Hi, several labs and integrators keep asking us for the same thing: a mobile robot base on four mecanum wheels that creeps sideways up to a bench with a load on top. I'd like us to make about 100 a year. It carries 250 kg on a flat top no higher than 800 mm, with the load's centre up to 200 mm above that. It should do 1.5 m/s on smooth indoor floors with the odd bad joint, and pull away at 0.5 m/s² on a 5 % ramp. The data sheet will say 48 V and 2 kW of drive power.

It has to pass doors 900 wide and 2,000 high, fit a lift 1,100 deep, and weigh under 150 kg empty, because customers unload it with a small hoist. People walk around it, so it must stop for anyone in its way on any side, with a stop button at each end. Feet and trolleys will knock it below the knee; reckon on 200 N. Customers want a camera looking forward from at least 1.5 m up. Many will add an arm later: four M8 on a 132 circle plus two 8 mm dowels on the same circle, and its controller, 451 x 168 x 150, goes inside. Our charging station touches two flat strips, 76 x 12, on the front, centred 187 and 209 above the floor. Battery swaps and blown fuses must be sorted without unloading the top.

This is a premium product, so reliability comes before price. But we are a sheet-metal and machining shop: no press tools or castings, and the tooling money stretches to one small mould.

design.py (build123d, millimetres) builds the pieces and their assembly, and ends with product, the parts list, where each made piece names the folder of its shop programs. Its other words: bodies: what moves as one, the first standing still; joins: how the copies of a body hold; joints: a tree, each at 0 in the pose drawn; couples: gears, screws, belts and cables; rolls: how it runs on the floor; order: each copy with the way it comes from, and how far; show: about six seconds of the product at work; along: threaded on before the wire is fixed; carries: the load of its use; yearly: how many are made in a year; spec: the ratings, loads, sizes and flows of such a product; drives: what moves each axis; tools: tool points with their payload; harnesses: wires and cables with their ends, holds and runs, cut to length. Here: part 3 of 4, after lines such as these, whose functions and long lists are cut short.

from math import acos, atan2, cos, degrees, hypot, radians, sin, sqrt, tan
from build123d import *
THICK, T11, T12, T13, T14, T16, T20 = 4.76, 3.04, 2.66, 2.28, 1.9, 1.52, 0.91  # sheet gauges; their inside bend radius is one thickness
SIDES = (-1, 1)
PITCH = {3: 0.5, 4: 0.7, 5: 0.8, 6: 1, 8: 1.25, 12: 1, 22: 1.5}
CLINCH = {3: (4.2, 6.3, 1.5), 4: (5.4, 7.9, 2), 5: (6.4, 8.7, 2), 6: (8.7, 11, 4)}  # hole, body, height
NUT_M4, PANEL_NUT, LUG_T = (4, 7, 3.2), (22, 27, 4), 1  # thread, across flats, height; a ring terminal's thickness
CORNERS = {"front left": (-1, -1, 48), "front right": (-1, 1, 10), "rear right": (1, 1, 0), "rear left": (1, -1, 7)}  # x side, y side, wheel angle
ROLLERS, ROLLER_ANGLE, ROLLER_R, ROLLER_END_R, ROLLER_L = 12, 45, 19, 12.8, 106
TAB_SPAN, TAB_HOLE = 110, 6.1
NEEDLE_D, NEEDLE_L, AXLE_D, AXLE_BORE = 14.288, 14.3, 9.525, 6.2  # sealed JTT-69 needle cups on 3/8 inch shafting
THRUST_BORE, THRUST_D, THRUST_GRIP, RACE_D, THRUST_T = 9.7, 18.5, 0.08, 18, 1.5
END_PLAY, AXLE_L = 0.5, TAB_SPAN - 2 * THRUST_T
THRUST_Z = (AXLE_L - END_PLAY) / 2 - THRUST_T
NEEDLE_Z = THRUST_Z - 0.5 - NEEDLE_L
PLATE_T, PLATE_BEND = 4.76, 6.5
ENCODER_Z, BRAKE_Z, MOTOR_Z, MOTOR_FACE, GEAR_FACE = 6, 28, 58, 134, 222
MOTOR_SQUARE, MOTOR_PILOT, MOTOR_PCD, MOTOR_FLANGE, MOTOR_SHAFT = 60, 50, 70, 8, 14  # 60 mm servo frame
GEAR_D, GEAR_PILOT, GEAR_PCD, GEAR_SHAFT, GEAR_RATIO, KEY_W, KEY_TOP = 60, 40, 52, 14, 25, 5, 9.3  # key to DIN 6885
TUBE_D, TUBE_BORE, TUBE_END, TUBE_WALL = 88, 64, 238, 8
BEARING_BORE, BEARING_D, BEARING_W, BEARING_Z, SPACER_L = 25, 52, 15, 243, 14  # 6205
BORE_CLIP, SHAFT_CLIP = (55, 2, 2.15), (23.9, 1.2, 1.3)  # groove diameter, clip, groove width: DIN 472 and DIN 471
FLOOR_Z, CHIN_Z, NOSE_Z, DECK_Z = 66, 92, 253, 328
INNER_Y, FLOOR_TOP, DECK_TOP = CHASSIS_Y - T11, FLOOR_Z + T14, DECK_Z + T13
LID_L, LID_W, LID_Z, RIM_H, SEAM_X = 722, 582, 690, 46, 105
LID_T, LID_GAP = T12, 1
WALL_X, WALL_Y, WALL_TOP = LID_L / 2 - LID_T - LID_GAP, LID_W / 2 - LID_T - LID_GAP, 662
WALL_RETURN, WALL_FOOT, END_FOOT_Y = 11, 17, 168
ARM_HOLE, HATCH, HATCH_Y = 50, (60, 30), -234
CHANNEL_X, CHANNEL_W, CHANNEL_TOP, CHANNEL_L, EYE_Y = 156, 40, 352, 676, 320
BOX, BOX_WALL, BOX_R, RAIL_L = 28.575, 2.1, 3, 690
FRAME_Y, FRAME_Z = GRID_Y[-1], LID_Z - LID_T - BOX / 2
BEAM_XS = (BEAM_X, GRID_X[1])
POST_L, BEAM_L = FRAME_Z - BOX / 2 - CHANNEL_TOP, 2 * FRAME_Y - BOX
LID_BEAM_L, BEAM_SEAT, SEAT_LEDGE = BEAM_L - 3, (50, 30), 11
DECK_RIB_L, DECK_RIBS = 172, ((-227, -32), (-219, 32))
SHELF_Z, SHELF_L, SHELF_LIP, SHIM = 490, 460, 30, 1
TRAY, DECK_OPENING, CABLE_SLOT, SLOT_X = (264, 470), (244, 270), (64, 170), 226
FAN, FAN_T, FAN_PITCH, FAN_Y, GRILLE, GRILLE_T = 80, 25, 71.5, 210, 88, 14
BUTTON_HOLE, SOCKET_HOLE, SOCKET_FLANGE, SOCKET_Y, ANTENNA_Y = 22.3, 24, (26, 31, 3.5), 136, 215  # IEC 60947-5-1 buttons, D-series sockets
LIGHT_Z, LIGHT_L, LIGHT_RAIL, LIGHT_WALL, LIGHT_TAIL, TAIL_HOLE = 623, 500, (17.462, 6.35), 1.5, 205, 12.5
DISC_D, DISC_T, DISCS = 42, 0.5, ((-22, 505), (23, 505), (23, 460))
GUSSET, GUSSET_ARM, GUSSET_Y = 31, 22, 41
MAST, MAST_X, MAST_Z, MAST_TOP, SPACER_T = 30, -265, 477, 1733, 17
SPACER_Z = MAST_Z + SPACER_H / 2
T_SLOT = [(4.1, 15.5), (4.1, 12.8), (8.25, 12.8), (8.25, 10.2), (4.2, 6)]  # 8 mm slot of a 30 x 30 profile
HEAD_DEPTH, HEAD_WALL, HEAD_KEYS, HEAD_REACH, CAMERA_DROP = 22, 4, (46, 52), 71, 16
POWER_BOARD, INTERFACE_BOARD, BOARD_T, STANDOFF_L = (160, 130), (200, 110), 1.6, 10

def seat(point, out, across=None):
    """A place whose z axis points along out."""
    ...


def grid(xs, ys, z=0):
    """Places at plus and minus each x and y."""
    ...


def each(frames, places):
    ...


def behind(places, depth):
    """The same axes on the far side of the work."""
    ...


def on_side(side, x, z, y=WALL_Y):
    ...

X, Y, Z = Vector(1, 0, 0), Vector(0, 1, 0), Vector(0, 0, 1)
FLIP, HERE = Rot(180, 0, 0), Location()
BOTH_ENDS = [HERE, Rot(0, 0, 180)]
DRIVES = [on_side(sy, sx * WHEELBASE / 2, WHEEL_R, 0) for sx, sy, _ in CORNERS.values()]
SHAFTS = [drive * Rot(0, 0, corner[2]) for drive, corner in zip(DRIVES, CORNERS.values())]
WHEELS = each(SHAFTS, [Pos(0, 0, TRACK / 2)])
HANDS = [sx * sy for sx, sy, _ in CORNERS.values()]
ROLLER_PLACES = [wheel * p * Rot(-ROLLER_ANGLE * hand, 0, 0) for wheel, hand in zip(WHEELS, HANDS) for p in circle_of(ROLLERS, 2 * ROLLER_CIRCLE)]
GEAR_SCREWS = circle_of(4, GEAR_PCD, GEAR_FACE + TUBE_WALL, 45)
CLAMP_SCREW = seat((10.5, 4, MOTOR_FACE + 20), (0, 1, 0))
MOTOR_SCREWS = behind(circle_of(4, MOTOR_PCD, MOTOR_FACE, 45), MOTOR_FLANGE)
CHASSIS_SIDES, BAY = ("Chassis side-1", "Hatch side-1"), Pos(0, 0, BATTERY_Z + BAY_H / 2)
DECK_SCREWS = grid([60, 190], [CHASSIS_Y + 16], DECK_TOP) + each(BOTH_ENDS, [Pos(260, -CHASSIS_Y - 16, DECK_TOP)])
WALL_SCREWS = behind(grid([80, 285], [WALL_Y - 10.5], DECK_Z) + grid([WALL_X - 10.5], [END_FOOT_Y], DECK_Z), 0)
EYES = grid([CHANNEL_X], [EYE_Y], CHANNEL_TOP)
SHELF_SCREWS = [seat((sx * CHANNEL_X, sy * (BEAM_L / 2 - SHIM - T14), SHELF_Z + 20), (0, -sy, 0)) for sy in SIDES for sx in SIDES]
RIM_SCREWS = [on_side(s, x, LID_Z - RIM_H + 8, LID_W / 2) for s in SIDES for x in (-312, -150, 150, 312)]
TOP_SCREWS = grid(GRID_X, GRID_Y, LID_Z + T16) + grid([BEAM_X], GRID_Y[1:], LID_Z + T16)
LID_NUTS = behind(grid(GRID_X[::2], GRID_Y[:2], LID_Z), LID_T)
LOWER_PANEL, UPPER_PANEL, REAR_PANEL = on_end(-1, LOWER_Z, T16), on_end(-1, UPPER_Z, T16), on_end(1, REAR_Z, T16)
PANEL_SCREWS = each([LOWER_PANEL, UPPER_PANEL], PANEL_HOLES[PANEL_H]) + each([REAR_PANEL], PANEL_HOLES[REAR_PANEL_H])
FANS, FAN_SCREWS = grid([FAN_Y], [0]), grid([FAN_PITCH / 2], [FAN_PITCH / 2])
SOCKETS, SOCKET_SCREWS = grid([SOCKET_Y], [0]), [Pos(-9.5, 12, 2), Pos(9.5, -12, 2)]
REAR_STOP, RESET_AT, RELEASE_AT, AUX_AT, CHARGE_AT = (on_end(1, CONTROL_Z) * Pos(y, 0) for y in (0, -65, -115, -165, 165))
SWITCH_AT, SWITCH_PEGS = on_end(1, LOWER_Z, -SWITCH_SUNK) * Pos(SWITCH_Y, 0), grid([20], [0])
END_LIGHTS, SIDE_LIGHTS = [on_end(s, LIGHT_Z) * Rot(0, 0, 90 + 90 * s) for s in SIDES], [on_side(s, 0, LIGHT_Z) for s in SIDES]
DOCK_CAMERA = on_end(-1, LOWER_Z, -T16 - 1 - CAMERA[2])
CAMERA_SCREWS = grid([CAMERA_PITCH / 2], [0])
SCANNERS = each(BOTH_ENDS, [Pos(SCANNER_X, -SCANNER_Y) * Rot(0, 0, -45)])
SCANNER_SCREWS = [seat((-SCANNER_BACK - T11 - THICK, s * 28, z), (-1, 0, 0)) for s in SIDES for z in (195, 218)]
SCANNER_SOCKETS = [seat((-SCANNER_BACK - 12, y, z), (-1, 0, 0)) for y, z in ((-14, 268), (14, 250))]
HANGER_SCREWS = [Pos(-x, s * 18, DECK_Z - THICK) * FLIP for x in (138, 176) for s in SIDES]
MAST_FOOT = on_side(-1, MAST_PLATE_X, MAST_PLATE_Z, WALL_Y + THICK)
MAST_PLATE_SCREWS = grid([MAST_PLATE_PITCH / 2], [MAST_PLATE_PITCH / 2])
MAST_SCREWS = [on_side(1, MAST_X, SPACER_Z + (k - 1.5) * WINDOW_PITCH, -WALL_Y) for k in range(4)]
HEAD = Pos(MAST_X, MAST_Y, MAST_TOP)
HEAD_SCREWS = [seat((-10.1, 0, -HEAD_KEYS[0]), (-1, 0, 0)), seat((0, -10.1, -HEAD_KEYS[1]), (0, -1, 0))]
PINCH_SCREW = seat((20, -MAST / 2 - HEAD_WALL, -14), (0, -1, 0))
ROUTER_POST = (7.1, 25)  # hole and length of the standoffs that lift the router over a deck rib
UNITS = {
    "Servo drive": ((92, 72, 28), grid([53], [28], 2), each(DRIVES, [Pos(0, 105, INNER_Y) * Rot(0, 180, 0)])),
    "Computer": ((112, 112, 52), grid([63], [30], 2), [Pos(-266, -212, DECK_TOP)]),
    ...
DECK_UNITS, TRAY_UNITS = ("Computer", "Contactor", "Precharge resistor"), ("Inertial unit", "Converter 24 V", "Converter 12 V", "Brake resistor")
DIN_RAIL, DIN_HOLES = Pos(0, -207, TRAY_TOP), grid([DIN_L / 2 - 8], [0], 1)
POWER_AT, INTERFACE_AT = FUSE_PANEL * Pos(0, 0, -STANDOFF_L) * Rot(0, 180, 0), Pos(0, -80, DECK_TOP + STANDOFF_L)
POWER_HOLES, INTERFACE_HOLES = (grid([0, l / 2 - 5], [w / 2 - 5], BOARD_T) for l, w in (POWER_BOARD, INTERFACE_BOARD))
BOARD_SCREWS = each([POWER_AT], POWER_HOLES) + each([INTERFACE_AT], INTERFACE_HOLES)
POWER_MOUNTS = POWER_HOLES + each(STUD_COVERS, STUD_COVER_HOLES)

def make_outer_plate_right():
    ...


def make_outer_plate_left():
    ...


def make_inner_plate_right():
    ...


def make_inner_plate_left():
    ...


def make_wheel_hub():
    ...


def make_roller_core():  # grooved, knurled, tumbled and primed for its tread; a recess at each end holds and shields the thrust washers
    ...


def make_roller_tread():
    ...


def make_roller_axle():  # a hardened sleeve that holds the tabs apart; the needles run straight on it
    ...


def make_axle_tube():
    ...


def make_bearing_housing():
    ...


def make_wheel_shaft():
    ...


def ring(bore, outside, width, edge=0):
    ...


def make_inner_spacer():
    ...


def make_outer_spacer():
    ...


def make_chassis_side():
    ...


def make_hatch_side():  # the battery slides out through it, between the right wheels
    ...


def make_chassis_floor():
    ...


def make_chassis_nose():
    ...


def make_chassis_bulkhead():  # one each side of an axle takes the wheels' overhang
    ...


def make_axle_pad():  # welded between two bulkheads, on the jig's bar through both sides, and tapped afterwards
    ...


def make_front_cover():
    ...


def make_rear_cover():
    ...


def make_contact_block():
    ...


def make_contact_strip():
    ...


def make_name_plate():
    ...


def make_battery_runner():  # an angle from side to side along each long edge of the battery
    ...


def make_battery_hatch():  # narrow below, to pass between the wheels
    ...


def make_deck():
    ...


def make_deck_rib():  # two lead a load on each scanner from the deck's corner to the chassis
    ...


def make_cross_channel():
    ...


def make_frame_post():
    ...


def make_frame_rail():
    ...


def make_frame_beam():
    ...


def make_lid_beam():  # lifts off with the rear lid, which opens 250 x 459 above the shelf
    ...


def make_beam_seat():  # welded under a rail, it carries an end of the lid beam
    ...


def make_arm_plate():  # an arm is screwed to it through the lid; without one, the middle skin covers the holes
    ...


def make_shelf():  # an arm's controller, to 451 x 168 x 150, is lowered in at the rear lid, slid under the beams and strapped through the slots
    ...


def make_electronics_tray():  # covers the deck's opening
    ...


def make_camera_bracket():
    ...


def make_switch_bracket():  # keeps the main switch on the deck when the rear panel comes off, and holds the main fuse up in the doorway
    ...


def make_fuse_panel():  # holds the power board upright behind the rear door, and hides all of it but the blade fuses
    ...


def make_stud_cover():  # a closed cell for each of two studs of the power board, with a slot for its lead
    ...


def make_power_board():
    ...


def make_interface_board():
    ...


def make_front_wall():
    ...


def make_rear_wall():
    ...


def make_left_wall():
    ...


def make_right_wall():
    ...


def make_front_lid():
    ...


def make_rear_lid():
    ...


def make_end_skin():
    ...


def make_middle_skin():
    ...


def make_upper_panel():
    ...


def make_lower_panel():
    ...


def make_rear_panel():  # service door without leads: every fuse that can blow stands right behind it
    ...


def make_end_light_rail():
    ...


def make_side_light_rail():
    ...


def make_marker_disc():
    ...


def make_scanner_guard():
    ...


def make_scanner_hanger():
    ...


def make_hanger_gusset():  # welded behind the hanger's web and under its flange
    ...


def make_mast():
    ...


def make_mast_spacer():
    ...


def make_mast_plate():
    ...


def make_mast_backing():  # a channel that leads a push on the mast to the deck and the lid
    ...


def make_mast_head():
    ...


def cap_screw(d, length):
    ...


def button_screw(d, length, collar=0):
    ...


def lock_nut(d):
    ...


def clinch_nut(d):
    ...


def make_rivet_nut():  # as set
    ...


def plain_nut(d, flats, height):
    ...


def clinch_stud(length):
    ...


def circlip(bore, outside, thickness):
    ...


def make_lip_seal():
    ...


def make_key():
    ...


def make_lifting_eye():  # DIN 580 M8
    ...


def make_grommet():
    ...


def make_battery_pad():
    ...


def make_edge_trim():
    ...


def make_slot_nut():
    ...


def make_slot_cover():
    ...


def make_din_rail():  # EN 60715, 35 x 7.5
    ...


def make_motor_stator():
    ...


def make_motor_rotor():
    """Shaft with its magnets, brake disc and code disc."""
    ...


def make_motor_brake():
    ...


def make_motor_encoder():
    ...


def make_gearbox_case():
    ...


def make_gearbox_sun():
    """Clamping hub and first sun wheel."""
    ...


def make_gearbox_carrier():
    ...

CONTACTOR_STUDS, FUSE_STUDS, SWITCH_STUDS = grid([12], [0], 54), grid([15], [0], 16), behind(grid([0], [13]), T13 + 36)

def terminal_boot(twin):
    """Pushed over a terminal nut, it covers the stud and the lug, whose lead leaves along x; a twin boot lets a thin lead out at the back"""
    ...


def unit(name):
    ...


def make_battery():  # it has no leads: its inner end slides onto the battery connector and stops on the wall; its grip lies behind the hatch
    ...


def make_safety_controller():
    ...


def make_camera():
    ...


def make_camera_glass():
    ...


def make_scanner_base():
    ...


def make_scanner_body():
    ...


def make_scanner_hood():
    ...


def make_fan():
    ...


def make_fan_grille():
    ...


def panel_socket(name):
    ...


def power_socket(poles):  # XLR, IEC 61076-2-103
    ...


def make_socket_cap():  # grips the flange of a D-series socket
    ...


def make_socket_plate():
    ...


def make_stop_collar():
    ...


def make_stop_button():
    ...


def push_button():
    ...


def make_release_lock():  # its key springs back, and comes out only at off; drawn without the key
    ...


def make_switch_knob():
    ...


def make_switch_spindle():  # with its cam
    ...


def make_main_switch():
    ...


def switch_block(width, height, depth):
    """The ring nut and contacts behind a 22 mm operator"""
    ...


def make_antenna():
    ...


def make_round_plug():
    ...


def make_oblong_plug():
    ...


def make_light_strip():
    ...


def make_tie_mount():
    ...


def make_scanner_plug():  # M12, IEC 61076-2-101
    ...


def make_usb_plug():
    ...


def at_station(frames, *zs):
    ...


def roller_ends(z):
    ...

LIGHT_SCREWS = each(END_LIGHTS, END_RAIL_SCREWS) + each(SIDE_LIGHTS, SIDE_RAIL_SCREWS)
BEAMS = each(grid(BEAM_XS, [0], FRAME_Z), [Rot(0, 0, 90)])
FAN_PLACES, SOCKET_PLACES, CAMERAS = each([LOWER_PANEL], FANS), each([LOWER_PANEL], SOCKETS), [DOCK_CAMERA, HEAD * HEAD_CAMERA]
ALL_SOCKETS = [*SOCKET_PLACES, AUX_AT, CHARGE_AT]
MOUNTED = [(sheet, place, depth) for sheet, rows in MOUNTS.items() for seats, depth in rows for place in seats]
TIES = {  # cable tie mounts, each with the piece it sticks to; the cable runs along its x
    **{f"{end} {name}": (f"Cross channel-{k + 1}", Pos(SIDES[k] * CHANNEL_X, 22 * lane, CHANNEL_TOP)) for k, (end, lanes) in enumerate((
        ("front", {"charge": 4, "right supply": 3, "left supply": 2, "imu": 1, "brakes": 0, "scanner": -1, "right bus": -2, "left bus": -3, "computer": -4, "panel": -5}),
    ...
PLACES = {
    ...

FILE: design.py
    "Needle bearing": roller_ends(NEEDLE_Z), "Thrust washer": roller_ends(THRUST_Z), "Thrust race": roller_ends(AXLE_L / 2),
    "Roller screw": roller_ends(TAB_SPAN / 2 + PLATE_T)[::2], "Roller nut": roller_ends(TAB_SPAN / 2 + PLATE_T)[1::2],
    "Deck screw": DECK_SCREWS, "Deck nut": behind(DECK_SCREWS, T13 + T11), "Edge trim": grid([SLOT_X], [0], DECK_Z),
    "Cross channel": grid([CHANNEL_X], [0], CHANNEL_TOP), "Lifting eye": EYES, "Eye nut": behind(EYES, T12),
    "Frame post": [seat((sx * CHANNEL_X, sy * FRAME_Y, CHANNEL_TOP + POST_L / 2), -Y * sy, Z) for sy in SIDES for sx in SIDES],
    "Frame rail": grid([0], [FRAME_Y], FRAME_Z), "Frame beam": BEAMS[:-1], "Lid beam": BEAMS[-1:],
    "Beam seat": each(BEAMS[-1:], [Rot(0, 0, 90) * p for p in grid([0], [(BEAM_L + BEAM_SEAT[1]) / 2 - SEAT_LEDGE], -BOX / 2)]), "Shelf screw": SHELF_SCREWS, "Shelf shim": behind(SHELF_SCREWS, T14),
    **{name: SCANNERS for name in ("Scanner hanger", "Scanner guard", "Scanner base", "Scanner body", "Scanner hood")},
    "Scanner screw": each(SCANNERS, SCANNER_SCREWS), "Hanger screw": each(SCANNERS, HANGER_SCREWS), "Hanger nut": behind(each(SCANNERS, HANGER_SCREWS), THICK + T13),
    "Hanger gusset": each(SCANNERS, grid([0], [GUSSET_Y])), "Deck rib": each(SCANNERS, [Pos(x, y, DECK_TOP) for x, y in DECK_RIBS]),
    **{name: places for name, (_, _, places) in UNITS.items()},
    "DIN rail": [DIN_RAIL], "Safety controller": [DIN_RAIL],
    "Power board": [POWER_AT], "Interface board": [INTERFACE_AT], "Board screw": BOARD_SCREWS,
    "Standoff": at_station(each([POWER_AT], POWER_MOUNTS) + each([INTERFACE_AT], INTERFACE_HOLES), -BOARD_T - STANDOFF_L),
    "Camera": CAMERAS, "Camera glass": CAMERAS, "Dock camera screw": behind(each([DOCK_CAMERA], CAMERA_SCREWS), T14), "Head camera screw": behind(each(CAMERAS[1:], CAMERA_SCREWS), 5),
    "Wall screw": WALL_SCREWS, "Wall nut": behind(WALL_SCREWS, T13 + T16) + behind(RIM_SCREWS, LID_W / 2 - WALL_Y + T16),
    "Lower panel": [LOWER_PANEL], "Upper panel": [UPPER_PANEL], "Rear panel": [REAR_PANEL],
    "Panel screw": PANEL_SCREWS, "Panel nut": behind(PANEL_SCREWS, 2 * T16) + behind(LIGHT_SCREWS, LIGHT_WALL + T16),

    "Fan": behind(FAN_PLACES, T16), "Fan grille": FAN_PLACES, "Fan screw": at_station(each(FAN_PLACES, FAN_SCREWS), GRILLE_T - 3), "Fan nut": behind(each(FAN_PLACES, FAN_SCREWS), T16 + FAN_T),
    "Network socket": SOCKET_PLACES[:1], "Socket cap": SOCKET_PLACES[:1], "USB socket": SOCKET_PLACES[1:], "Auxiliary socket": [AUX_AT], "Charge socket": [CHARGE_AT], "Socket screw": each(ALL_SOCKETS, SOCKET_SCREWS),
    "Socket plate": at_station(ALL_SOCKETS, -T16 - 4), "Knob screw": at_station([SWITCH_AT], 30),
    **{name: [UPPER_PANEL, REAR_STOP] for name in ("Stop button", "Stop collar", "Stop contacts")},
    "Reset button": [RESET_AT], "Reset contacts": [RESET_AT], "Brake release lock": [RELEASE_AT], "Brake release contacts": [RELEASE_AT],
    **{name: [SWITCH_AT] for name in ("Main switch", "Switch spindle", "Switch nut", "Switch knob")},
    "Antenna": [UPPER_PANEL * Pos(-ANTENNA_Y, 0)], "Antenna nut": behind([UPPER_PANEL * Pos(-ANTENNA_Y, 0)], T16),
    "Round plug": [Pos(0, 0, LID_Z + T16)], "Oblong plug": [Pos(0, HATCH_Y, LID_Z + T16)],
    "End light rail": END_LIGHTS, "Side light rail": SIDE_LIGHTS, "Light strip": at_station(END_LIGHTS + SIDE_LIGHTS, LIGHT_WALL),
    "Light screw": LIGHT_SCREWS, "Marker disc": [on_side(-1, x, z) for x, z in DISCS],
    "End skin": BOTH_ENDS, "Top screw": TOP_SCREWS, "Lid nut": LID_NUTS, "Rim screw": RIM_SCREWS, "Rim shim": at_station(RIM_SCREWS, -LID_T - LID_GAP),
    "Mast": [HEAD], "Mast head": [HEAD], "Slot cover": [HEAD], "Pinch screw": [HEAD * PINCH_SCREW], "Pinch nut": behind([HEAD * PINCH_SCREW], MAST + 2 * HEAD_WALL),
    "Head screw": each([HEAD], HEAD_SCREWS),
    "Mast plate": [MAST_FOOT], "Backing nut": behind(each([MAST_FOOT], MAST_PLATE_SCREWS), THICK + T16 + T11), "Mast spacer": [on_side(-1, MAST_X, SPACER_Z, WALL_Y + THICK)],
    "Mast screw": MAST_SCREWS, "Slot nut": [seat(p.position - Y * (THICK + SPACER_T + MAST / 2 - T_SLOT[1][1]), Y, X) for p in MAST_SCREWS],
    "Mast plate screw": each([MAST_FOOT], MAST_PLATE_SCREWS),
}


def copies(name, shape):
    return [place * shape for place in PLACES[name]]


if __name__ == "__main__":
    assembly = Compound(children=[
        Location() * make_chassis_side(),  # Chassis side-1
        *copies("Hatch side", make_hatch_side()),  # Hatch side
        Location() * make_chassis_floor(),  # Chassis floor-1
        *copies("Chassis nose", make_chassis_nose()),  # Chassis nose
        *copies("Chassis bulkhead", make_chassis_bulkhead()),  # Chassis bulkhead
        *copies("Axle pad", make_axle_pad()),  # Axle pad
        *copies("Battery runner", make_battery_runner()),  # Battery runner
        *copies("Front cover", make_front_cover()),  # Front cover
        *copies("Rear cover", make_rear_cover()),  # Rear cover
        *copies("Name plate", make_name_plate()),  # Name plate
        *copies("Contact block", make_contact_block()),  # Contact block
        *copies("Contact strip", make_contact_strip()),  # Contact strip
        *copies("Battery hatch", make_battery_hatch()),  # Battery hatch
        *copies("Axle tube", make_axle_tube()),  # Axle tube
        *copies("Bearing housing", make_bearing_housing()),  # Bearing housing
        *copies("Wheel shaft", make_wheel_shaft()),  # Wheel shaft
        *copies("Inner spacer", make_inner_spacer()),  # Inner spacer
        *copies("Outer spacer", make_outer_spacer()),  # Outer spacer
        *copies("Wheel hub", make_wheel_hub()),  # Wheel hub
        *copies("Outer plate right", make_outer_plate_right()),  # Outer plate right
        *copies("Outer plate left", make_outer_plate_left()),  # Outer plate left
        *copies("Inner plate right", make_inner_plate_right()),  # Inner plate right
        *copies("Inner plate left", make_inner_plate_left()),  # Inner plate left
        *copies("Roller core", make_roller_core()),  # Roller core
        *copies("Roller tread", make_roller_tread()),  # Roller tread
        *copies("Roller axle", make_roller_axle()),  # Roller axle
        Location() * make_deck(),  # Deck-1
        *copies("Deck rib", make_deck_rib()),  # Deck rib
        *copies("Cross channel", make_cross_channel()),  # Cross channel
        *copies("Frame post", make_frame_post()),  # Frame post
        *copies("Frame rail", make_frame_rail()),  # Frame rail
        *copies("Frame beam", make_frame_beam()),  # Frame beam
        *copies("Lid beam", make_lid_beam()),  # Lid beam
        *copies("Beam seat", make_beam_seat()),  # Beam seat
        *copies("Arm plate", make_arm_plate()),  # Arm plate
        Location() * make_shelf(),  # Shelf-1
        Location() * make_electronics_tray(),  # Electronics tray-1
        Location() * make_camera_bracket(),  # Camera bracket-1
        Location() * make_switch_bracket(),  # Switch bracket-1
        Location() * make_fuse_panel(),  # Fuse panel-1
        *copies("Stud cover", make_stud_cover()),  # Stud cover
        *copies("Power board", make_power_board()),  # Power board
        *copies("Interface board", make_interface_board()),  # Interface board
        *copies("Scanner hanger", make_scanner_hanger()),  # Scanner hanger
        *copies("Hanger gusset", make_hanger_gusset()),  # Hanger gusset
        *copies("Scanner guard", make_scanner_guard()),  # Scanner guard
        Location() * make_front_wall(),  # Front wall-1
        Location() * make_rear_wall(),  # Rear wall-1
        Location() * make_left_wall(),  # Left wall-1
        Location() * make_right_wall(),  # Right wall-1
        Location() * make_mast_backing(),  # Mast backing-1
        Location() * make_front_lid(),  # Front lid-1
        Location() * make_rear_lid(),  # Rear lid-1
        *copies("End skin", make_end_skin()),  # End skin
        Location() * make_middle_skin(),  # Middle skin-1
        *copies("Upper panel", make_upper_panel()),  # Upper panel
        *copies("Lower panel", make_lower_panel()),  # Lower panel
        *copies("Rear panel", make_rear_panel()),  # Rear panel
        *copies("End light rail", make_end_light_rail()),  # End light rail
        *copies("Side light rail", make_side_light_rail()),  # Side light rail
        *copies("Marker disc", make_marker_disc()),  # Marker disc
        *copies("Mast", make_mast()),  # Mast
        *copies("Mast spacer", make_mast_spacer()),  # Mast spacer
        *copies("Mast plate", make_mast_plate()),  # Mast plate
        *copies("Mast head", make_mast_head()),  # Mast head
        *copies("Hatch nut", clinch_nut(5)),  # Hatch nut
        *copies("Cover nut", clinch_nut(4)),  # Cover nut
        *copies("Cover screw", button_screw(4, 8)),  # Cover screw
        *copies("Contact stud", clinch_stud(25)),  # Contact stud
        *copies("Contact nut", plain_nut(*NUT_M4)),  # Contact nut
        *copies("Lug nut", lock_nut(4)),  # Lug nut
        *copies("Block screw", button_screw(4, 10)),  # Block screw
        *copies("Grommet", make_grommet()),  # Grommet
        *copies("Battery", make_battery()),  # Battery
        *copies("Battery connector", unit("Battery connector")),  # Battery connector
        *copies("Hatch screw", button_screw(5, 10)),  # Hatch screw
        *copies("Battery pad", make_battery_pad()),  # Battery pad
        *copies("Gearbox case", make_gearbox_case()),  # Gearbox case
        *copies("Gearbox sun", make_gearbox_sun()),  # Gearbox sun
        *copies("Gearbox carrier", make_gearbox_carrier()),  # Gearbox carrier
        *copies("Key", make_key()),  # Key
        *copies("Motor stator", make_motor_stator()),  # Motor stator
        *copies("Motor rotor", make_motor_rotor()),  # Motor rotor
        *copies("Motor brake", make_motor_brake()),  # Motor brake
        *copies("Motor encoder", make_motor_encoder()),  # Motor encoder
        *copies("Tube screw", cap_screw(6, 20)),  # Tube screw
        *copies("Gearbox screw", cap_screw(5, 16)),  # Gearbox screw
        *copies("Motor screw", cap_screw(5, 16)),  # Motor screw
        *copies("Housing screw", cap_screw(5, 16)),  # Housing screw
        *copies("Bearing inner ring", ring(BEARING_BORE, 33.6, BEARING_W)),  # Bearing inner ring
        *copies("Bearing outer ring", ring(34.1, BEARING_D, BEARING_W, 0.3)),  # Bearing outer ring
        *copies("Bore circlip", circlip(47, BORE_CLIP[0], BORE_CLIP[1])),  # Bore circlip
        *copies("Shaft circlip", circlip(SHAFT_CLIP[0], 30, SHAFT_CLIP[1])),  # Shaft circlip
        *copies("Lip seal", make_lip_seal()),  # Lip seal
        *copies("Wheel screw", button_screw(6, 14)),  # Wheel screw
        *copies("Hub screw", button_screw(5, 16)),  # Hub screw
        *copies("Needle bearing", ring(AXLE_D + 0.05, NEEDLE_D, NEEDLE_L)),  # Needle bearing
        *copies("Thrust washer", ring(THRUST_BORE, THRUST_D, THRUST_T)),  # Thrust washer
        *copies("Thrust race", ring(TAB_HOLE, RACE_D, THRUST_T)),  # Thrust race
        *copies("Roller screw", button_screw(6, 130, 13.6)),  # Roller screw
        *copies("Roller nut", lock_nut(6)),  # Roller nut
        *copies("Deck screw", cap_screw(8, 16)),  # Deck screw
        *copies("Deck nut", lock_nut(8)),  # Deck nut
        *copies("Edge trim", make_edge_trim()),  # Edge trim
        *copies("Lifting eye", make_lifting_eye()),  # Lifting eye
        *copies("Eye nut", lock_nut(8)),  # Eye nut
        *copies("Shelf screw", button_screw(5, 12)),  # Shelf screw
        *copies("Shelf shim", ring(5.3, 10, SHIM)),  # Shelf shim
        *copies("Rivet nut", make_rivet_nut()),  # Rivet nut
        *copies("Scanner base", make_scanner_base()),  # Scanner base
        *copies("Scanner body", make_scanner_body()),  # Scanner body
        *copies("Scanner hood", make_scanner_hood()),  # Scanner hood
        *copies("Scanner screw", cap_screw(5, 16)),  # Scanner screw
        *copies("Hanger screw", cap_screw(6, 12)),  # Hanger screw
        *copies("Hanger nut", clinch_nut(6)),  # Hanger nut
        *copies("Servo drive", unit("Servo drive")),  # Servo drive
        *copies("Computer", unit("Computer")),  # Computer
        *copies("Router", unit("Router")),  # Router
        *copies("Inertial unit", unit("Inertial unit")),  # Inertial unit
        *copies("Converter 24 V", unit("Converter 24 V")),  # Converter 24 V
        *copies("Converter 12 V", unit("Converter 12 V")),  # Converter 12 V
        *copies("Contactor", unit("Contactor")),  # Contactor
        *copies("Main fuse", unit("Main fuse")),  # Main fuse
        *copies("Brake resistor", unit("Brake resistor")),  # Brake resistor
        *copies("Precharge resistor", unit("Precharge resistor")),  # Precharge resistor
        *copies("Router standoff", ring(4, *ROUTER_POST)),  # Router standoff
        *copies("Router screw", button_screw(4, 8)),  # Router screw
        *copies("Mounting stud", clinch_stud(12)),  # Mounting stud
        *copies("Mounting nut", lock_nut(4)),  # Mounting nut
        *copies("Terminal nut", lock_nut(5)),  # Terminal nut
        *copies("Terminal boot", terminal_boot(False)),  # Terminal boot
        *copies("Twin boot", terminal_boot(True)),  # Twin boot
        *copies("Stud cover screw", button_screw(3, 8)),  # Stud cover screw
        *copies("DIN rail", make_din_rail()),  # DIN rail
        *copies("Safety controller", make_safety_controller()),  # Safety controller
        *copies("Board screw", button_screw(3, 6)),  # Board screw
        *copies("Standoff", ring(3, CLINCH[3][0], STANDOFF_L)),  # Standoff
        *copies("Camera", make_camera()),  # Camera
        *copies("Camera glass", make_camera_glass()),  # Camera glass
        *copies("Dock camera screw", cap_screw(3, 5)),  # Dock camera screw
        *copies("Head camera screw", cap_screw(3, 8)),  # Head camera screw
        *copies("Wall screw", button_screw(4, 8)),  # Wall screw
        *copies("Wall nut", clinch_nut(4)),  # Wall nut
        *copies("Panel screw", button_screw(3, 6)),  # Panel screw
        *copies("Panel nut", clinch_nut(3)),  # Panel nut
        *copies("Fan", make_fan()),  # Fan
        *copies("Fan grille", make_fan_grille()),  # Fan grille
        *copies("Fan screw", button_screw(4, 45)),  # Fan screw
        *copies("Fan nut", lock_nut(4)),  # Fan nut
        *copies("Network socket", panel_socket("Network socket")),  # Network socket
        *copies("Socket cap", make_socket_cap()),  # Socket cap
        *copies("USB socket", panel_socket("USB socket")),  # USB socket
        *copies("Auxiliary socket", power_socket(4)),  # Auxiliary socket
        *copies("Charge socket", power_socket(3)),  # Charge socket
        *copies("Socket screw", button_screw(3, 8)),  # Socket screw
        *copies("Socket plate", make_socket_plate()),  # Socket plate
        *copies("Knob screw", button_screw(3, 10)),  # Knob screw
        *copies("Stop button", make_stop_button()),  # Stop button
        *copies("Stop collar", make_stop_collar()),  # Stop collar
        *copies("Stop contacts", switch_block(32, 40, 40)),  # Stop contacts
        *copies("Reset button", push_button()),  # Reset button
        *copies("Reset contacts", switch_block(32, 32, 40)),  # Reset contacts
        *copies("Brake release lock", make_release_lock()),  # Brake release lock
        *copies("Brake release contacts", switch_block(32, 32, 40)),  # Brake release contacts
        *copies("Switch knob", make_switch_knob()),  # Switch knob
        *copies("Main switch", make_main_switch()),  # Main switch
        *copies("Switch spindle", make_switch_spindle()),  # Switch spindle
        *copies("Switch nut", plain_nut(*PANEL_NUT)),  # Switch nut
        *copies("Antenna", make_antenna()),  # Antenna
        *copies("Antenna nut", plain_nut(*PANEL_NUT)),  # Antenna nut
        *copies("Round plug", make_round_plug()),  # Round plug
        *copies("Oblong plug", make_oblong_plug()),  # Oblong plug
        *copies("Light strip", make_light_strip()),  # Light strip
        *copies("Light screw", button_screw(3, 5)),  # Light screw
        *copies("Top screw", button_screw(5, 12)),  # Top screw
        *copies("Lid nut", clinch_nut(5)),  # Lid nut
        *copies("Rim screw", button_screw(4, 8)),  # Rim screw
        *copies("Rim shim", ring(4.3, 12, LID_GAP)),  # Rim shim
        *copies("Slot cover", make_slot_cover()),  # Slot cover
        *copies("Head screw", button_screw(4, 10)),  # Head screw
        *copies("Mast screw", button_screw(6, 30)),  # Mast screw
        *copies("Slot nut", make_slot_nut()),  # Slot nut
        *copies("Mast plate screw", button_screw(5, 12)),  # Mast plate screw
        *copies("Backing nut", clinch_nut(5)),  # Backing nut
        *copies("Pinch screw", button_screw(4, 45)),  # Pinch screw
        *copies("Pinch nut", lock_nut(4)),  # Pinch nut
        *copies("Clamp screw", cap_screw(4, 12)),  # Clamp screw
        *copies("Tie mount", make_tie_mount()),  # Tie mount
        *copies("Scanner plug", make_scanner_plug()),  # Scanner plug
        *copies("USB plug", make_usb_plug()),  # USB plug
    ])


# ---------------------------------------------------------------- pieces
def bought(name, finish=None, grams=None, **more):
    return {"bought": name, **({"finish": finish} if finish else {}), **({"grams": grams} if grams else {}), **more}


def threads(places, d, start, length, male=False):
    return [{"male": male, "d": d, "pitch": PITCH[d], "from": (p * Pos(0, 0, -start)).position, "to": (p * Pos(0, 0, -start - length)).position} for p in places]


STEEL, STRONG_STEEL, SHEET, STAINLESS = "mild steel S235", "structural steel S355", "steel DC01", "stainless steel 304"
ALLOY, SOFT_ALLOY, EXTRUDED = "aluminium 6061-T6", "aluminium 5052-H32", "aluminium 6063-T6"
BLACK, ANODISED, BRUSHED = "#222327 paint", "#1e1f22 anodised", "brushed stainless steel"
MOTOR = "brushless servo motor 48 V 500 W 3000 rpm 1.6 Nm with 0.8 Nm 24 V brake and encoder"
GEARBOX = "planetary gearbox 60, two stages, 25:1, 40 Nm"
ISOLATOR = "battery isolator switch 48 V 100 A with detents"
SCANNER, DEPTH_CAMERA = "safety laser scanner 275 degrees 24 V 7 W", "USB depth camera 5 V 3 W"
OPERATOR, RING_NUT = threads([HERE], 22, 0, 12, True), threads([HERE], 22, T16, 12)
MADE = {
    "Chassis side": (STEEL, BLACK),
    "Hatch side": (STEEL, BLACK),
    "Chassis floor": (STEEL, BLACK),
    "Chassis nose": (STEEL, BLACK),
    "Chassis bulkhead": (STEEL, BLACK),
    "Axle pad": (STEEL, BLACK),
    "Battery runner": (STEEL, BLACK),
    "Front cover": (SOFT_ALLOY, BLACK),
    "Rear cover": (SOFT_ALLOY, BLACK),
    "Name plate": (STAINLESS, BRUSHED),
    "Contact block": ("acetal (POM)", "#2c2c2e plastic"),
    "Contact strip": ("copper", "copper"),
    "Battery hatch": (SOFT_ALLOY, BLACK),
    "Axle tube": (ALLOY, ANODISED),
    "Bearing housing": (ALLOY, ANODISED),
    "Wheel shaft": ("alloy steel 42CrMo4", "blackened steel"),
    "Inner spacer": ("steel C45", "steel"),
    "Outer spacer": ("steel C45", "steel"),
    "Wheel hub": (ALLOY, ANODISED),
    "Outer plate right": (STRONG_STEEL, "zinc steel"),
    "Outer plate left": (STRONG_STEEL, "zinc steel"),
    "Inner plate right": (STRONG_STEEL, "zinc steel"),
    "Inner plate left": (STRONG_STEEL, "zinc steel"),
    "Roller core": (ALLOY, "aluminium"),
    "Roller tread": ("TPU", "#26282c rubber"),
    "Roller axle": ("hardened shaft steel", "steel"),
    "Deck": (STEEL, BLACK),
    "Deck rib": (STEEL, BLACK),
    "Cross channel": (STEEL, BLACK),
    "Frame post": (STEEL, BLACK),
    "Frame rail": (STEEL, BLACK),
    "Frame beam": (STEEL, BLACK),
    "Lid beam": (STEEL, BLACK),
    "Beam seat": (STEEL, BLACK),
    "Arm plate": (STEEL, BLACK),
    "Shelf": (SOFT_ALLOY, "aluminium"),
    "Electronics tray": (SOFT_ALLOY, "aluminium"),
    "Camera bracket": (SOFT_ALLOY, "aluminium"),
    "Switch bracket": (STEEL, "zinc steel"),
    "Fuse panel": (SOFT_ALLOY, "aluminium"),
    "Stud cover": ("PA12", "#26262a plastic"),
    "Power board": ("FR4", "green plastic"),
    "Interface board": ("FR4", "green plastic"),
    "Scanner hanger": (STEEL, BLACK),
    "Hanger gusset": (STEEL, BLACK),
    "Scanner guard": (STEEL, BLACK),
    "Front wall": (SHEET, BLACK),
    "Rear wall": (SHEET, BLACK),
    "Left wall": (SHEET, BLACK),
    "Right wall": (SHEET, BLACK),
    "Mast backing": (STEEL, BLACK),
    "Front lid": (SOFT_ALLOY, BLACK),
    "Rear lid": (SOFT_ALLOY, BLACK),
    "End skin": (SOFT_ALLOY, "#a3a8b6 paint"),
    "Middle skin": (STAINLESS, BRUSHED),
    "Upper panel": (STAINLESS, BRUSHED),
    "Lower panel": (STAINLESS, BRUSHED),
    "Rear panel": (STAINLESS, BRUSHED),
    "End light rail": (EXTRUDED, ANODISED),
    "Side light rail": (EXTRUDED, ANODISED),
    "Marker disc": ("PET", "white plastic"),
    "Mast": (EXTRUDED, ANODISED),
    "Mast spacer": (ALLOY, ANODISED),
    "Mast plate": (STEEL, BLACK),
    "Mast head": ("PA12", "#26262a plastic"),
}
BOUGHT = {
    "Hatch nut": bought("CLINCH M5"),
    "Cover nut": bought("CLINCH M4"),
    "Cover screw": bought("ISO7380 M4x8", "blackened steel"),
    "Contact stud": bought("STUD M4x25"),
    "Contact nut": bought("ISO4032 M4"),
    "Lug nut": bought("ISO10511 M4"),
    "Block screw": bought("ISO7380 M4x10"),
    "Grommet": bought("split grommet 11.5 x 28", "black rubber", 3, material="rubber"),
    "Battery": bought("LiFePO4 battery 48 V 30 Ah, 15 cells, with BMS protection, thermistor, CAN gauge, fused 15 A charge port and drawer socket", "#24467a plastic", 15000),
    "Battery connector": bought("blind-mate drawer connector 60 V, floating 2 mm, crimp contacts 2 x 75 A, 2 x 20 A and 3 for signals", "black plastic", 90),
    "Hatch screw": bought("ISO7380 M5x10", "blackened steel"),
    "Battery pad": bought("self-adhesive foam pad 120 x 30 x 15", "black rubber", 8, material="foam"),
    "Gearbox case": bought(GEARBOX, "blackened steel", 650, threads=threads(MOTOR_SCREWS, 5, MOTOR_FLANGE, 10) + threads(GEAR_SCREWS, 5, TUBE_WALL, 10)),
    "Gearbox sun": bought(GEARBOX, "steel", 110, threads=threads([CLAMP_SCREW], 4, 4.6, 10)),
    "Gearbox carrier": bought(GEARBOX, "steel", 340),
    "Key": bought("parallel key DIN 6885 A 5x5x25", "steel", 4, material="steel C45"),
    "Motor stator": bought(MOTOR, "black paint", 1000),
    "Motor rotor": bought(MOTOR, "steel", 430),
    "Motor brake": bought(MOTOR, "zinc steel", 380),
    "Motor encoder": bought(MOTOR, "black plastic", 70),
    "Tube screw": bought("ISO4762 M6x20", "blackened steel"),
    "Gearbox screw": bought("ISO4762 M5x16"),
    "Motor screw": bought("ISO4762 M5x16"),
    "Housing screw": bought("ISO4762 M5x16"),
    "Bearing inner ring": bought("BEARING 6205"),
    "Bearing outer ring": bought("BEARING 6205"),
    "Bore circlip": bought("circlip DIN 472 52x2", "blackened steel", 8, material="spring steel", flexible=True),
    "Shaft circlip": bought("circlip DIN 471 25x1.2", "blackened steel", 2, material="spring steel", flexible=True),
    "Lip seal": bought("shaft seal DIN 3760 32x52x7", "black rubber", 12, material="rubber NBR"),
    "Wheel screw": bought("ISO7380 M6x14", "zinc steel"),
    "Hub screw": bought("ISO7380 M5x16", "zinc steel"),
    "Needle bearing": bought("drawn cup needle bearing JTT-69, greased, two lip seals", "steel", 6, material="bearing steel 100Cr6"),
    "Thrust washer": bought("oiled bronze thrust washer 9.7x18.5x1.5", "bronze", 2, material="sintered bronze"),
    "Thrust race": bought("hardened and ground stainless thrust washer 6x18x1.5", "steel", 2, material="stainless steel 420"),
    "Roller screw": bought("flanged button head screw M6x130, 10.9", "zinc steel", 29, material="bolt steel 23MnB4", threads=threads([HERE], 6, 106, 24, True)),
    "Roller nut": bought("ISO7040 M6"),
    "Deck screw": bought("ISO4762 M8x16"),
    "Deck nut": bought("ISO7040 M8"),
    "Edge trim": bought("edge grommet strip", "black rubber", 9, material="rubber"),
    "Lifting eye": bought("eye bolt DIN 580 M8", "stainless steel", 50, material=STAINLESS, threads=threads([HERE], 8, 0, 13, True)),
    "Eye nut": bought("ISO7040 M8"),
    "Shelf screw": bought("ISO7380 M5x12"),
    "Shelf shim": bought("ISO7089 M5"),
    "Rivet nut": bought("countersunk rivet nut M5", "zinc steel", 2, material=STEEL, set=True, threads=threads([HERE], 5, 2.5, 7.5)),
    "Scanner base": bought(SCANNER, "#f0c000 paint", 350),
    "Scanner body": bought(SCANNER, "#2b2c30 paint", 650, threads=threads(SCANNER_SCREWS, 5, T11 + THICK, 9) + threads(SCANNER_SOCKETS, 12, 0, 9)),
    "Scanner hood": bought(SCANNER, "#09090b plastic", 150),
    "Scanner screw": bought("ISO4762 M5x16", "blackened steel"),
    "Hanger screw": bought("ISO4762 M6x12", "blackened steel"),
    "Hanger nut": bought("CLINCH M6"),
    "Servo drive": bought("servo drive 48 V 15 A, 30 A peak, CANopen, with STO, quick-stop input and encoder output", "#30507c paint", 230),
    "Computer": bought("fanless computer 12 V 45 W with CAN", "dark grey paint", 900),
    "Router": bought("wireless router 12 V 6 W", "aluminium", 250),
    "Inertial unit": bought("USB inertial measurement unit 5 V 0.3 W", "#b8321e paint", 30),
    "Converter 24 V": bought("DC converter 48 V to 24 V 150 W", "aluminium", 220),
    "Converter 12 V": bought("DC converter 48 V to 12 V 100 W", "aluminium", 220),
    "Contactor": bought("DC contactor 48 V 80 A, coil 24 V 4 W, with mirror contact", "black plastic", 190, threads=threads(CONTACTOR_STUDS, 5, -9, 9, True)),
    "Main fuse": bought("MIDI fuse 58 V 50 A in its holder", "black plastic", 45, threads=threads(FUSE_STUDS, 5, -9, 9, True)),
    "Brake resistor": bought("aluminium-housed braking resistor 3 ohm 100 W, 5 kJ in 5 s, with 90 C thermal switch and leads", "aluminium", 260),
    "Precharge resistor": bought("aluminium-housed resistor 100 ohm 50 W, with leads", "aluminium", 35),
    "Router standoff": bought("STANDOFF M4x25"),
    "Router screw": bought("ISO7380 M4x8"),
    "Mounting stud": bought("STUD M4x12"),
    "Mounting nut": bought("ISO10511 M4"),
    "Terminal nut": bought("ISO7040 M5"),
    "Terminal boot": bought("insulating boot for an M5 stud and a 16 mm2 lug", "#c0281e rubber", 3, material="rubber EPDM"),
    "Twin boot": bought("insulating boot for an M5 stud and two lugs", "#c0281e rubber", 3, material="rubber EPDM"),
    "Stud cover screw": bought("ISO7380 M3x8"),
    "DIN rail": bought("mounting rail EN 60715 35 x 7.5", "zinc steel", 45),
    "Safety controller": bought("modular safety controller 24 V 8 W with speed monitors for four encoders, a two-pole 2 A brake output and CANopen", "#f0c000 plastic", 520),
    "Board screw": bought("ISO7380 M3x6"),
    "Standoff": bought("STANDOFF M3x10"),
    "Camera": bought(DEPTH_CAMERA, "aluminium", 68, threads=threads(behind(CAMERA_SCREWS, 0), 3, 0, 5)),
    "Camera glass": bought(DEPTH_CAMERA, "#141012 plastic", 4),
    "Dock camera screw": bought("ISO4762 M3x5"),
    "Head camera screw": bought("ISO4762 M3x8"),
    "Wall screw": bought("ISO7380 M4x8", "blackened steel"),
    "Wall nut": bought("CLINCH M4"),
    "Panel screw": bought("ISO7380 M3x6", "zinc steel"),
    "Panel nut": bought("CLINCH M3"),
    "Fan": bought("fan 80 x 25, 24 V 2 W", "black plastic", 80),
    "Fan grille": bought("fan grille 80", "#232325 plastic", 25, material="ABS"),
    "Fan screw": bought("ISO7380 M4x45", "blackened steel"),
    "Fan nut": bought("ISO10511 M4"),
    "Network socket": bought("RJ45 feed-through socket, D series", "nickel", 25),
    "Socket cap": bought("push-on dust cap, D series", "#b9b4ac rubber", 3, material="rubber"),
    "USB socket": bought("USB 3 feed-through socket, D series", "nickel", 25),
    "Auxiliary socket": bought("XLR socket, 4 poles, 10 A, D series", "nickel", 25),
    "Charge socket": bought("XLR charging socket, 3 poles, 60 V 16 A, D series", "nickel", 25),
    "Socket screw": bought("ISO7380 M3x8", "zinc steel"),
    "Socket plate": bought("tapped fixing plate, D series", "zinc steel", 12, threads=threads(behind(SOCKET_SCREWS, 2), 3, 0, 4)),
    "Knob screw": bought("ISO7380 M3x10"),
    "Stop button": bought("emergency stop operator 22 mm, twist release", "#d01820 plastic", 30, threads=OPERATOR),
    "Stop collar": bought("emergency stop legend ring", "#e8cc30 plastic", 2),
    "Stop contacts": bought("switch block 2 NC 24 V 6 A with ring nut", "black plastic", 30, threads=RING_NUT),
    "Reset button": bought("push button operator 22 mm", "#2050b0 plastic", 15, threads=OPERATOR),
    "Reset contacts": bought("switch block 1 NO 24 V 6 A with ring nut", "black plastic", 20, threads=RING_NUT),
    "Brake release lock": bought("key switch operator 22 mm, spring return", "nickel", 45, threads=OPERATOR),
    "Brake release contacts": bought("switch block 1 NO 24 V 6 A with ring nut", "black plastic", 20, threads=RING_NUT),
    "Switch knob": bought("isolator knob for a 6 mm square", "#d01820 plastic", 14, material="PA6"),
    "Main switch": bought(ISOLATOR, "black plastic", 120, threads=threads([HERE], 22, -10, 11, True) + threads(SWITCH_STUDS, 5, -9, 9, True)),
    "Switch spindle": bought(ISOLATOR, "zinc steel", 20, threads=threads([HERE], 3, -24, 7)),
    "Switch nut": bought("panel nut M22 x 1.5", "nickel", 8, material="brass", threads=threads([HERE], 22, -4, 4)),
    "Antenna": bought("flat panel-mount antenna 2.4 and 5 GHz, SMA", "black plastic", 25, threads=OPERATOR),
    "Antenna nut": bought("panel nut M22 x 1.5", "nickel", 8, material="brass", threads=threads([HERE], 22, -4, 4)),
    "Round plug": bought("blanking grommet 50", "black rubber", 8, material="rubber"),
    "Oblong plug": bought("blanking grommet 60 x 30", "black rubber", 6, material="rubber"),
    "Light strip": bought("addressable LED strip in silicone 12 V 4 W, 500 long", "#2cf58c plastic", 45),
    "Light screw": bought("ISO7380 M3x5", "blackened steel"),
    "Top screw": bought("ISO7380 M5x12", "zinc steel"),
    "Lid nut": bought("CLINCH M5"),
    "Rim screw": bought("ISO7380 M4x8", "blackened steel"),
    "Rim shim": bought("nylon washer ISO 7093 M4", "black plastic", 0.1, material="PA6"),
    "Slot cover": bought("slot cover strip 8", "black plastic", 20, material="PP", flexible=True),
    "Head screw": bought("ISO7380 M4x10"),
    "Mast screw": bought("ISO7380 M6x30"),
    "Slot nut": bought("slot nut 8 M6", "zinc steel", 8, threads=threads([HERE], 6, -1.5, 6.5)),
    "Mast plate screw": bought("ISO7380 M5x12", "blackened steel"),
    "Backing nut": bought("CLINCH M5"),
    "Pinch screw": bought("ISO7380 M4x45"),
    "Pinch nut": bought("ISO10511 M4"),
    "Clamp screw": bought("ISO4762 M4x12"),
    "Tie mount": bought("self-adhesive cable tie mount 16 x 16", "#c8c8c4 plastic", 1, material="PA6"),
    "Scanner plug": bought("moulded M12 plug", "black plastic", 15, threads=threads([HERE], 12, 0, 8, True)),
    "USB plug": bought("moulded USB-A plug", "#2c5fb4 plastic", 8),
}


def named(piece, k=0, of=1):
    """The copies of a piece, or the k-th of so many equal shares of them."""
    share = len(PLACES.get(piece, [HERE])) // of
    return [f"{piece}-{i + 1}" for i in range(k * share, (k + 1) * share)]


def place_of(copy):
    piece, _, number = copy.rpartition("-")
    return PLACES.get(piece, [HERE])[int(number) - 1]


def axis_of(place, local=Z):
    return (place * Pos(local)).position - place.position


def plates_of(k):
    hand, number = "right" if HANDS[k] > 0 else "left", HANDS[: k + 1].count(HANDS[k])
    return [f"Outer plate {hand}-{number}", f"Inner plate {hand}-{number}"]


def wall_at(copy):
    x, y, _ = place_of(copy).position
    return ("Front wall-1", "Rear wall-1")[x > 0] if abs(x) > WALL_X - WALL_RETURN else ("Left wall-1", "Right wall-1")[y > 0]


def tube_at(copy):
    x, y, z = place_of(copy).position
    if z < FRAME_Z:
        return f"Frame post-{1 + (x > 0) + 2 * (y > 0)}"
    return f"Frame rail-{1 + (y > 0)}" if abs(y) > BEAM_L / 2 else min(named("Frame beam") + named("Lid beam"), key=lambda beam: abs(place_of(beam).position.X - x))


# ---------------------------------------------------------------- what moves
BODIES, JOINTS, COUPLES, MOTORS = {"base": ["Chassis floor-1"]}, [], [], []
for k, (corner, wheel) in enumerate(zip(CORNERS, WHEELS)):
    turning = ("Wheel shaft", "Gearbox carrier", "Key", "Bearing inner ring", "Inner spacer", "Shaft circlip", "Wheel hub", "Wheel screw", "Hub screw", "Roller axle", "Thrust race", "Roller screw", "Roller nut")
    BODIES[f"{corner} wheel"] = [copy for piece in turning for copy in named(piece, k, 4)] + plates_of(k)
    BODIES[f"{corner} rotor"] = [f"Motor rotor-{k + 1}", f"Gearbox sun-{k + 1}", f"Clamp screw-{k + 1}"]
    JOINTS += [{"name": f"{corner} {part}", "type": "hinge", "on": "base", "moves": f"{corner} {part}", "at": at.position, "axis": -Y}
               for part, at in (("wheel", wheel), ("rotor", DRIVES[k] * Pos(0, 0, MOTOR_FACE)))]
    COUPLES.append({"follows": f"{corner} rotor", "drive": f"{corner} wheel", "ratio": GEAR_RATIO, "between": [f"Gearbox sun-{k + 1}", f"Gearbox carrier-{k + 1}"], "unit": True})
    # 1.6 Nm x 25 x 0.94; the drive's current limit keeps the peak to what the gearbox bears; 678 degrees a second is 1.5 m/s
    MOTORS.append({"joint": f"{corner} wheel", "by": [f"Motor stator-{k + 1}", f"Motor rotor-{k + 1}"], "rated": 37, "peak": 64, "speed": 678, "brake": True})
    for j in range(ROLLERS):
        i, roller = k * ROLLERS + j, f"{corner} roller {j + 1}"
        BODIES[roller] = [copy for piece in ("Roller core", "Roller tread", "Needle bearing", "Thrust washer") for copy in named(piece, i, 4 * ROLLERS)]
        JOINTS.append({"name": roller, "type": "hinge", "on": f"{corner} wheel", "moves": roller, "at": ROLLER_PLACES[i].position, "axis": axis_of(ROLLER_PLACES[i])})
BODIES["knob"] = ["Switch spindle-1", "Switch knob-1", "Knob screw-1"]
JOINTS.append({"name": "main switch", "type": "hinge", "on": "base", "moves": "knob", "at": place_of("Main switch-1").position, "axis": X, "range": [0, 90],
               "holds_by": ["Main switch-1", "Switch spindle-1"]})

# ---------------------------------------------------------------- joins
CLINCHED = {
    **{c: "Hatch side-1" for c in named("Hatch nut")},
    **{c: sheet for c, (sheet, _, _) in zip(named("Mounting stud"), MOUNTED)}, **{c: "Mast backing-1" for c in named("Backing nut")},
    **{c: f"Chassis nose-{1 + (place_of(c).position.X < 0)}" for c in named("Cover nut")},
    **{c: wall_at(c) for c in named("Wall nut") + named("Panel nut")},
    **{c: ("Front lid-1", "Rear lid-1")[place_of(c).position.X > SEAM_X] for c in named("Lid nut")},
    **{c: "Deck-1" for c in named("Hanger nut") + named("Router standoff")},
    **{c: "Fuse panel-1" if i < len(POWER_MOUNTS) else "Electronics tray-1" for i, c in enumerate(named("Standoff"))},
    **{c: f"Contact strip-{i // 2 + 1}" for i, c in enumerate(named("Contact stud"))},
}
WELDS = [  # MIG; the walls are TIG welded and ground flush
    *[(side, other) for side in CHASSIS_SIDES for piece in ("Chassis floor", "Chassis nose", "Chassis bulkhead", "Battery runner") for other in named(piece)],
    *[(other, "Chassis floor-1") for other in named("Chassis nose") + named("Chassis bulkhead")],
    *zip(named("Scanner guard"), named("Scanner hanger")), *[(gusset, f"Scanner hanger-{i // 2 + 1}") for i, gusset in enumerate(named("Hanger gusset"))],
    *[(plate, other) for plate, (sx, sy, _) in zip(named("Axle pad"), CORNERS.values()) for other in [CHASSIS_SIDES[sy > 0], *named("Chassis bulkhead", sx > 0, 2)]],
    *[(other, "Deck-1") for other in named("Cross channel") + named("Deck rib")],
    *[(post, other) for i, post in enumerate(named("Frame post")) for other in (f"Cross channel-{i % 2 + 1}", f"Frame rail-{i // 2 + 1}")],
    *[(beam, rail) for beam in named("Frame beam") for rail in named("Frame rail")], *[("Arm plate-1", beam) for beam in named("Frame beam")[1:3]],
    *zip(named("Beam seat"), reversed(named("Frame rail"))),
    *[(end, side) for end in ("Front wall-1", "Rear wall-1") for side in ("Left wall-1", "Right wall-1")], ("Mast backing-1", "Left wall-1"),
]
JOINS = [
    *[[*pair, "weld"] for pair in WELDS], *[[*pair, "press"] for pair in CLINCHED.items()], *[[nut, tube_at(nut), "stake"] for nut in named("Rivet nut")],
    *[[*pair, "overmould"] for pair in zip(named("Roller tread"), named("Roller core"))],
    *[[c, f"{host}-{i // 2 + 1}", "press"] for piece, host in (("Needle bearing", "Roller core"), ("Bearing inner ring", "Wheel shaft"), ("Thrust washer", "Roller core"))
      for i, c in enumerate(named(piece))],
    *[[*pair, how] for piece, host, how in (("Lip seal", "Bearing housing", "press"), ("Socket cap", "Network socket", "press"), ("Gearbox sun", "Motor rotor", "clamp"),
                                            ("Name plate", "Front cover", "glue"), ("Safety controller", "DIN rail", "snap"), ("Slot cover", "Mast", "snap"))
      for pair in zip(named(piece), named(host))],
    *[[*pair, "glue"] for pair in zip(named("Light strip"), named("End light rail") + named("Side light rail"))],
    *[[disc, "Left wall-1", "glue"] for disc in named("Marker disc")], *[[shim, wall_at(shim), "glue"] for shim in named("Rim shim")],
    *[[foam, "Battery hatch-1", "glue"] for foam in named("Battery pad")],
    *[[boot, nut, "press"] for boot, nut in zip(named("Twin boot") + named("Terminal boot"), named("Terminal nut"))],
    ["USB plug-1", "USB socket-1", "press"],  # the socket's springs hold it
    *[[mount, host, "glue"] for mount, (host, _) in zip(named("Tie mount"), TIES.values())],
]


# ---------------------------------------------------------------- order of assembly
def put(things, way=None, travel=40):
    things = [things] if isinstance(things, str) else things
    return [{"put": things, **({"from": [round(v, 6) for v in way], "travel": travel} if way is not None else {})}]


def fit(things, travel=40):
    """Copies that go in along their own axis, a step for each direction."""
    ways = {}
    for copy in named(things) if isinstance(things, str) else things:
        ways.setdefault(tuple(round(v, 6) for v in axis_of(place_of(copy))), []).append(copy)
    return [step for way, same in ways.items() for step in put(same, way, travel)]


def one_by_one(piece, travel):
    return [step for copy in named(piece) for step in fit([copy], travel)]


def group(name, *steps):
    return [{"group": name, "steps": sum(steps, [])}]


def nuts_in(*hosts, travel=6):
    """Presses in a sheet's nuts, and its studs from the far side."""
    own = [copy for copy, host in CLINCHED.items() if host in hosts]
    studs = [copy for copy in own if "nut" not in copy]
    return fit([copy for copy in own if copy not in studs], travel) + (put(studs, -axis_of(place_of(studs[0])), 15) if studs else [])


def nuts_on(*sheets):
    return [step for nut, (sheet, _, _) in zip(named("Mounting nut"), MOUNTED) if sheet in sheets for step in fit([nut])]


def mounts_on(*hosts):
    return fit([mount for mount, (host, _) in zip(named("Tie mount"), TIES.values()) if host.startswith(hosts)], 20)


def drive_unit(k):
    out, own = axis_of(DRIVES[k]), lambda *pieces: [copy for piece in pieces for copy in named(piece, k, 4)]
    inboard, outboard = (list(rings) for rings in zip(own("Bearing inner ring"), own("Bearing outer ring")))
    return (group(f"spindle {k + 1}", put(own("Bearing housing")), put(inboard, out, 60), put(own("Inner spacer", "Outer spacer"), out, 50), put(outboard, out),
                  fit(own("Bore circlip")), fit(own("Lip seal")), fit(own("Wheel shaft"), 80), put(own("Shaft circlip"), -out))
            + group(f"drive {k + 1}", put(own("Gearbox case", "Gearbox sun", "Gearbox carrier")), put(own("Key"), axis_of(SHAFTS[k], X)),
                    put(own("Motor stator", "Motor rotor", "Motor brake", "Motor encoder"), -out), fit(own("Motor screw"), 140), fit(own("Clamp screw"), 50),
                    fit(own("Axle tube"), 120), fit(own("Gearbox screw")), put(f"@spindle {k + 1}", out),
                    [{"put": [screw], "path": [out * 20, axis_of(place_of(screw), X) * 60]} for screw in own("Housing screw")])
            + put(f"@drive {k + 1}", out, 180) + fit(own("Tube screw"), 180))


def wheel_unit(k):
    out, (outer, inner), rollers, steps = axis_of(WHEELS[k]), plates_of(k), [], []
    for i in range(k * ROLLERS, (k + 1) * ROLLERS):
        own = lambda *pieces: [copy for piece in pieces for copy in named(piece, i, 4 * ROLLERS)]
        rollers += group(f"roller {i + 1}", put(own("Roller core")), fit(own("Roller tread"), 115), fit(own("Needle bearing"), 15), fit(own("Thrust washer"), 5),
                         fit(own("Roller axle"), 115), fit(own("Thrust race"), 5))
        steps += put(f"@roller {i + 1}", axis_of(ROLLER_PLACES[i], X), 50) + fit(own("Roller screw"), 135) + fit(own("Roller nut"), 20)
    # The plates lie free on the hub until the twelve axles have clocked them; only then are the hub screws driven home
    return (rollers + group(f"wheel {k + 1}", put(f"Wheel hub-{k + 1}"), put(outer, out), put(inner, -out), steps, fit(named("Hub screw", k, 4), 20))
            + put(f"@wheel {k + 1}", out, 110) + fit(named("Wheel screw", k, 4), 20))


def scanner_unit(k):
    out = axis_of(SCANNERS[k], X)
    return (group(f"scanner {k + 1}", put(f"Scanner hanger-{k + 1}"), put(named("Hanger gusset", k, 2), -Z), put(f"Scanner guard-{k + 1}", out),
                  put([f"Scanner {part}-{k + 1}" for part in ("body", "base", "hood")], out, 140), fit(named("Scanner screw", k, 2)), fit(named("Scanner plug", k, 2), 130))
            + put(f"@scanner {k + 1}", axis_of(BOTH_ENDS[k], X), 200) + fit(named("Hanger screw", k, 2), 15))


LID_BEAM_NUTS, LID_BEAM_SCREWS = ([copy for copy in named(piece) if tube_at(copy) == "Lid beam-1" and round(place_of(copy).position.X) == BEAM_XS[1]] for piece in ("Rivet nut", "Top screw"))
# Chassis, frame, scanner brackets and enclosure are coated once welded, with their threads masked.
# Screws of the wheels, drives and hangers get medium thread locker.
ORDER = sum([
    put("Chassis side-1"), nuts_in("Chassis side-1"), put(["Axle pad-1", "Axle pad-4"], Y),
    put("Chassis floor-1", Y, 300), *[group(f"nose {k}", put(f"Chassis nose-{k}"), nuts_in(f"Chassis nose-{k}")) + put(f"@nose {k}", Y, 300) for k in (1, 2)],
    put(named("Chassis bulkhead"), Y, 300), put(named("Battery runner"), Y, 300),
    group("side", put("Hatch side-1"), nuts_in("Hatch side-1"), put(["Axle pad-2", "Axle pad-3"], -Y)), put("@side", Y), mounts_on("Chassis"),
    *[drive_unit(k) for k in range(4)], fit("Servo drive"), fit("Battery connector"), nuts_on(*CHASSIS_SIDES),
    group("frame", put("Deck-1"), put(named("Cross channel") + named("Deck rib"), Z), put(named("Frame post"), Z), put(named("Frame rail"), Z), put(named("Beam seat"), -Z),
          put(named("Frame beam"), Z), put("Arm plate-1", Z), nuts_in("Deck-1", travel=40), fit([nut for nut in named("Rivet nut") if nut not in LID_BEAM_NUTS]),
          fit("Edge trim", 10), fit("Lifting eye"), fit("Eye nut"), mounts_on("Deck", "Cross", "Frame")),
    put("@frame", Z), fit("Deck screw"), fit("Deck nut", 15),
    *[scanner_unit(k) for k in range(2)],
    group("tray", put("Electronics tray-1"), nuts_in("Electronics tray-1"), put(["DIN rail-1", *[f"{name}-1" for name in TRAY_UNITS]], Z), nuts_on("Electronics tray-1"), mounts_on("Electronics"),
          put("Safety controller-1", Z), put("Interface board-1", Z), fit(named("Board screw", 1, 2))),
    put("@tray", Z, 100),
    group("dock camera", put("Camera bracket-1"), fit(["Camera-1", "Camera glass-1"]), fit("Dock camera screw")), put("@dock camera", Z),
    *[one_by_one(name, 100) for name in (*DECK_UNITS, "Router")], fit("Router screw"),
    group("switch", put("Switch bracket-1"), nuts_in("Switch bracket-1"), put(["Main switch-1", "Switch spindle-1"], -X), fit("Switch nut"), fit("Main fuse"), nuts_on("Switch bracket-1")),
    group("fuses", put("Fuse panel-1"), nuts_in("Fuse panel-1"), fit("Power board"), fit(named("Board screw", 0, 2))), put("@switch", Z, 100), put("@fuses", Z, 100),
    nuts_on("Deck-1"), fit("Terminal nut"), fit("Twin boot", 20), fit("Terminal boot", 20), fit("Stud cover"), fit("Stud cover screw"), fit("Grommet", 10),
    group("contacts", put(named("Contact strip")), put(named("Contact stud"), -X), put("Contact block-1", X), fit("Contact nut"), fit("Lug nut"),
          put("Front cover-1", X), fit("Block screw"), fit("Name plate")),
    put("@contacts", -X), put("Rear cover-1", X), fit("Cover screw"),
    put("Shelf-1", X, 600), put(named("Shelf shim"), Z, 30), fit("Shelf screw", 20),
    group("enclosure", put("Left wall-1"), put("Mast backing-1", Y), nuts_in("Mast backing-1"), put("Front wall-1", -X), put("Right wall-1", Y), put("Rear wall-1", X),
          nuts_in("Front wall-1", "Rear wall-1", "Left wall-1", "Right wall-1"), fit("End light rail"), fit("Side light rail"), fit("Light screw"), fit("Light strip"), fit("Marker disc"), fit("Rim shim"),
          mounts_on("Left", "Right", "Rear"), fit(["Stop collar-2"]), fit(["Stop button-2", "Reset button-1", "Brake release lock-1", "Auxiliary socket-1", "Charge socket-1"]),
          put(["Stop contacts-2", "Reset contacts-1", "Brake release contacts-1", *named("Socket plate", 1, 2)], -X), fit(named("Socket screw", 1, 2))),
    put("@enclosure", Z, 380), one_by_one("Wall screw", 30), *[wheel_unit(k) for k in range(4)],
    group("lower panel", put("Lower panel-1"), fit("Fan grille"), fit("Fan"), fit("Fan screw", 50), fit("Fan nut"), fit(["Network socket-1", "USB socket-1"]), put(named("Socket plate", 0, 2), X),
          fit(named("Socket screw", 0, 2))),
    group("upper panel", put("Upper panel-1"), fit(["Stop collar-1", "Antenna-1"]), fit("Antenna nut"), fit(["Stop button-1"]), put("Stop contacts-1", X)),
    put("@lower panel", -X, 50), put("@upper panel", -X, 50), fit("Switch knob"), fit("Knob screw"), put("Rear panel-1", X, 50), fit("Panel screw"), fit("Socket cap"), fit("USB plug"),
    group("front lid", put("Front lid-1"), nuts_in("Front lid-1")), put("@front lid", Z, 60), group("lid beam", put("Lid beam-1"), fit(LID_BEAM_NUTS)),
    group("rear lid", put("Rear lid-1"), nuts_in("Rear lid-1"), put("@lid beam", -Z), put("End skin-1", Z), fit(LID_BEAM_SCREWS)), put("@rear lid", Z, 60),
    fit("Rim screw"), put(["End skin-2", "Middle skin-1"], Z), fit([screw for screw in named("Top screw") if screw not in LID_BEAM_SCREWS]), fit("Round plug"), fit("Oblong plug"),
    group("mast", put("Mast-1"), put(named("Slot nut"), -Z, 150), put("Mast spacer-1", Y), put("Mast plate-1", Y), fit("Mast screw"),
          put("Mast head-1", Z, 60), fit("Head screw"), fit(["Camera-2", "Camera glass-2"]), fit("Head camera screw")),
    put("@mast", -Y), fit("Mast plate screw"), put("Slot cover-1", X, 10), fit("Pinch screw", 50), fit("Pinch nut"),
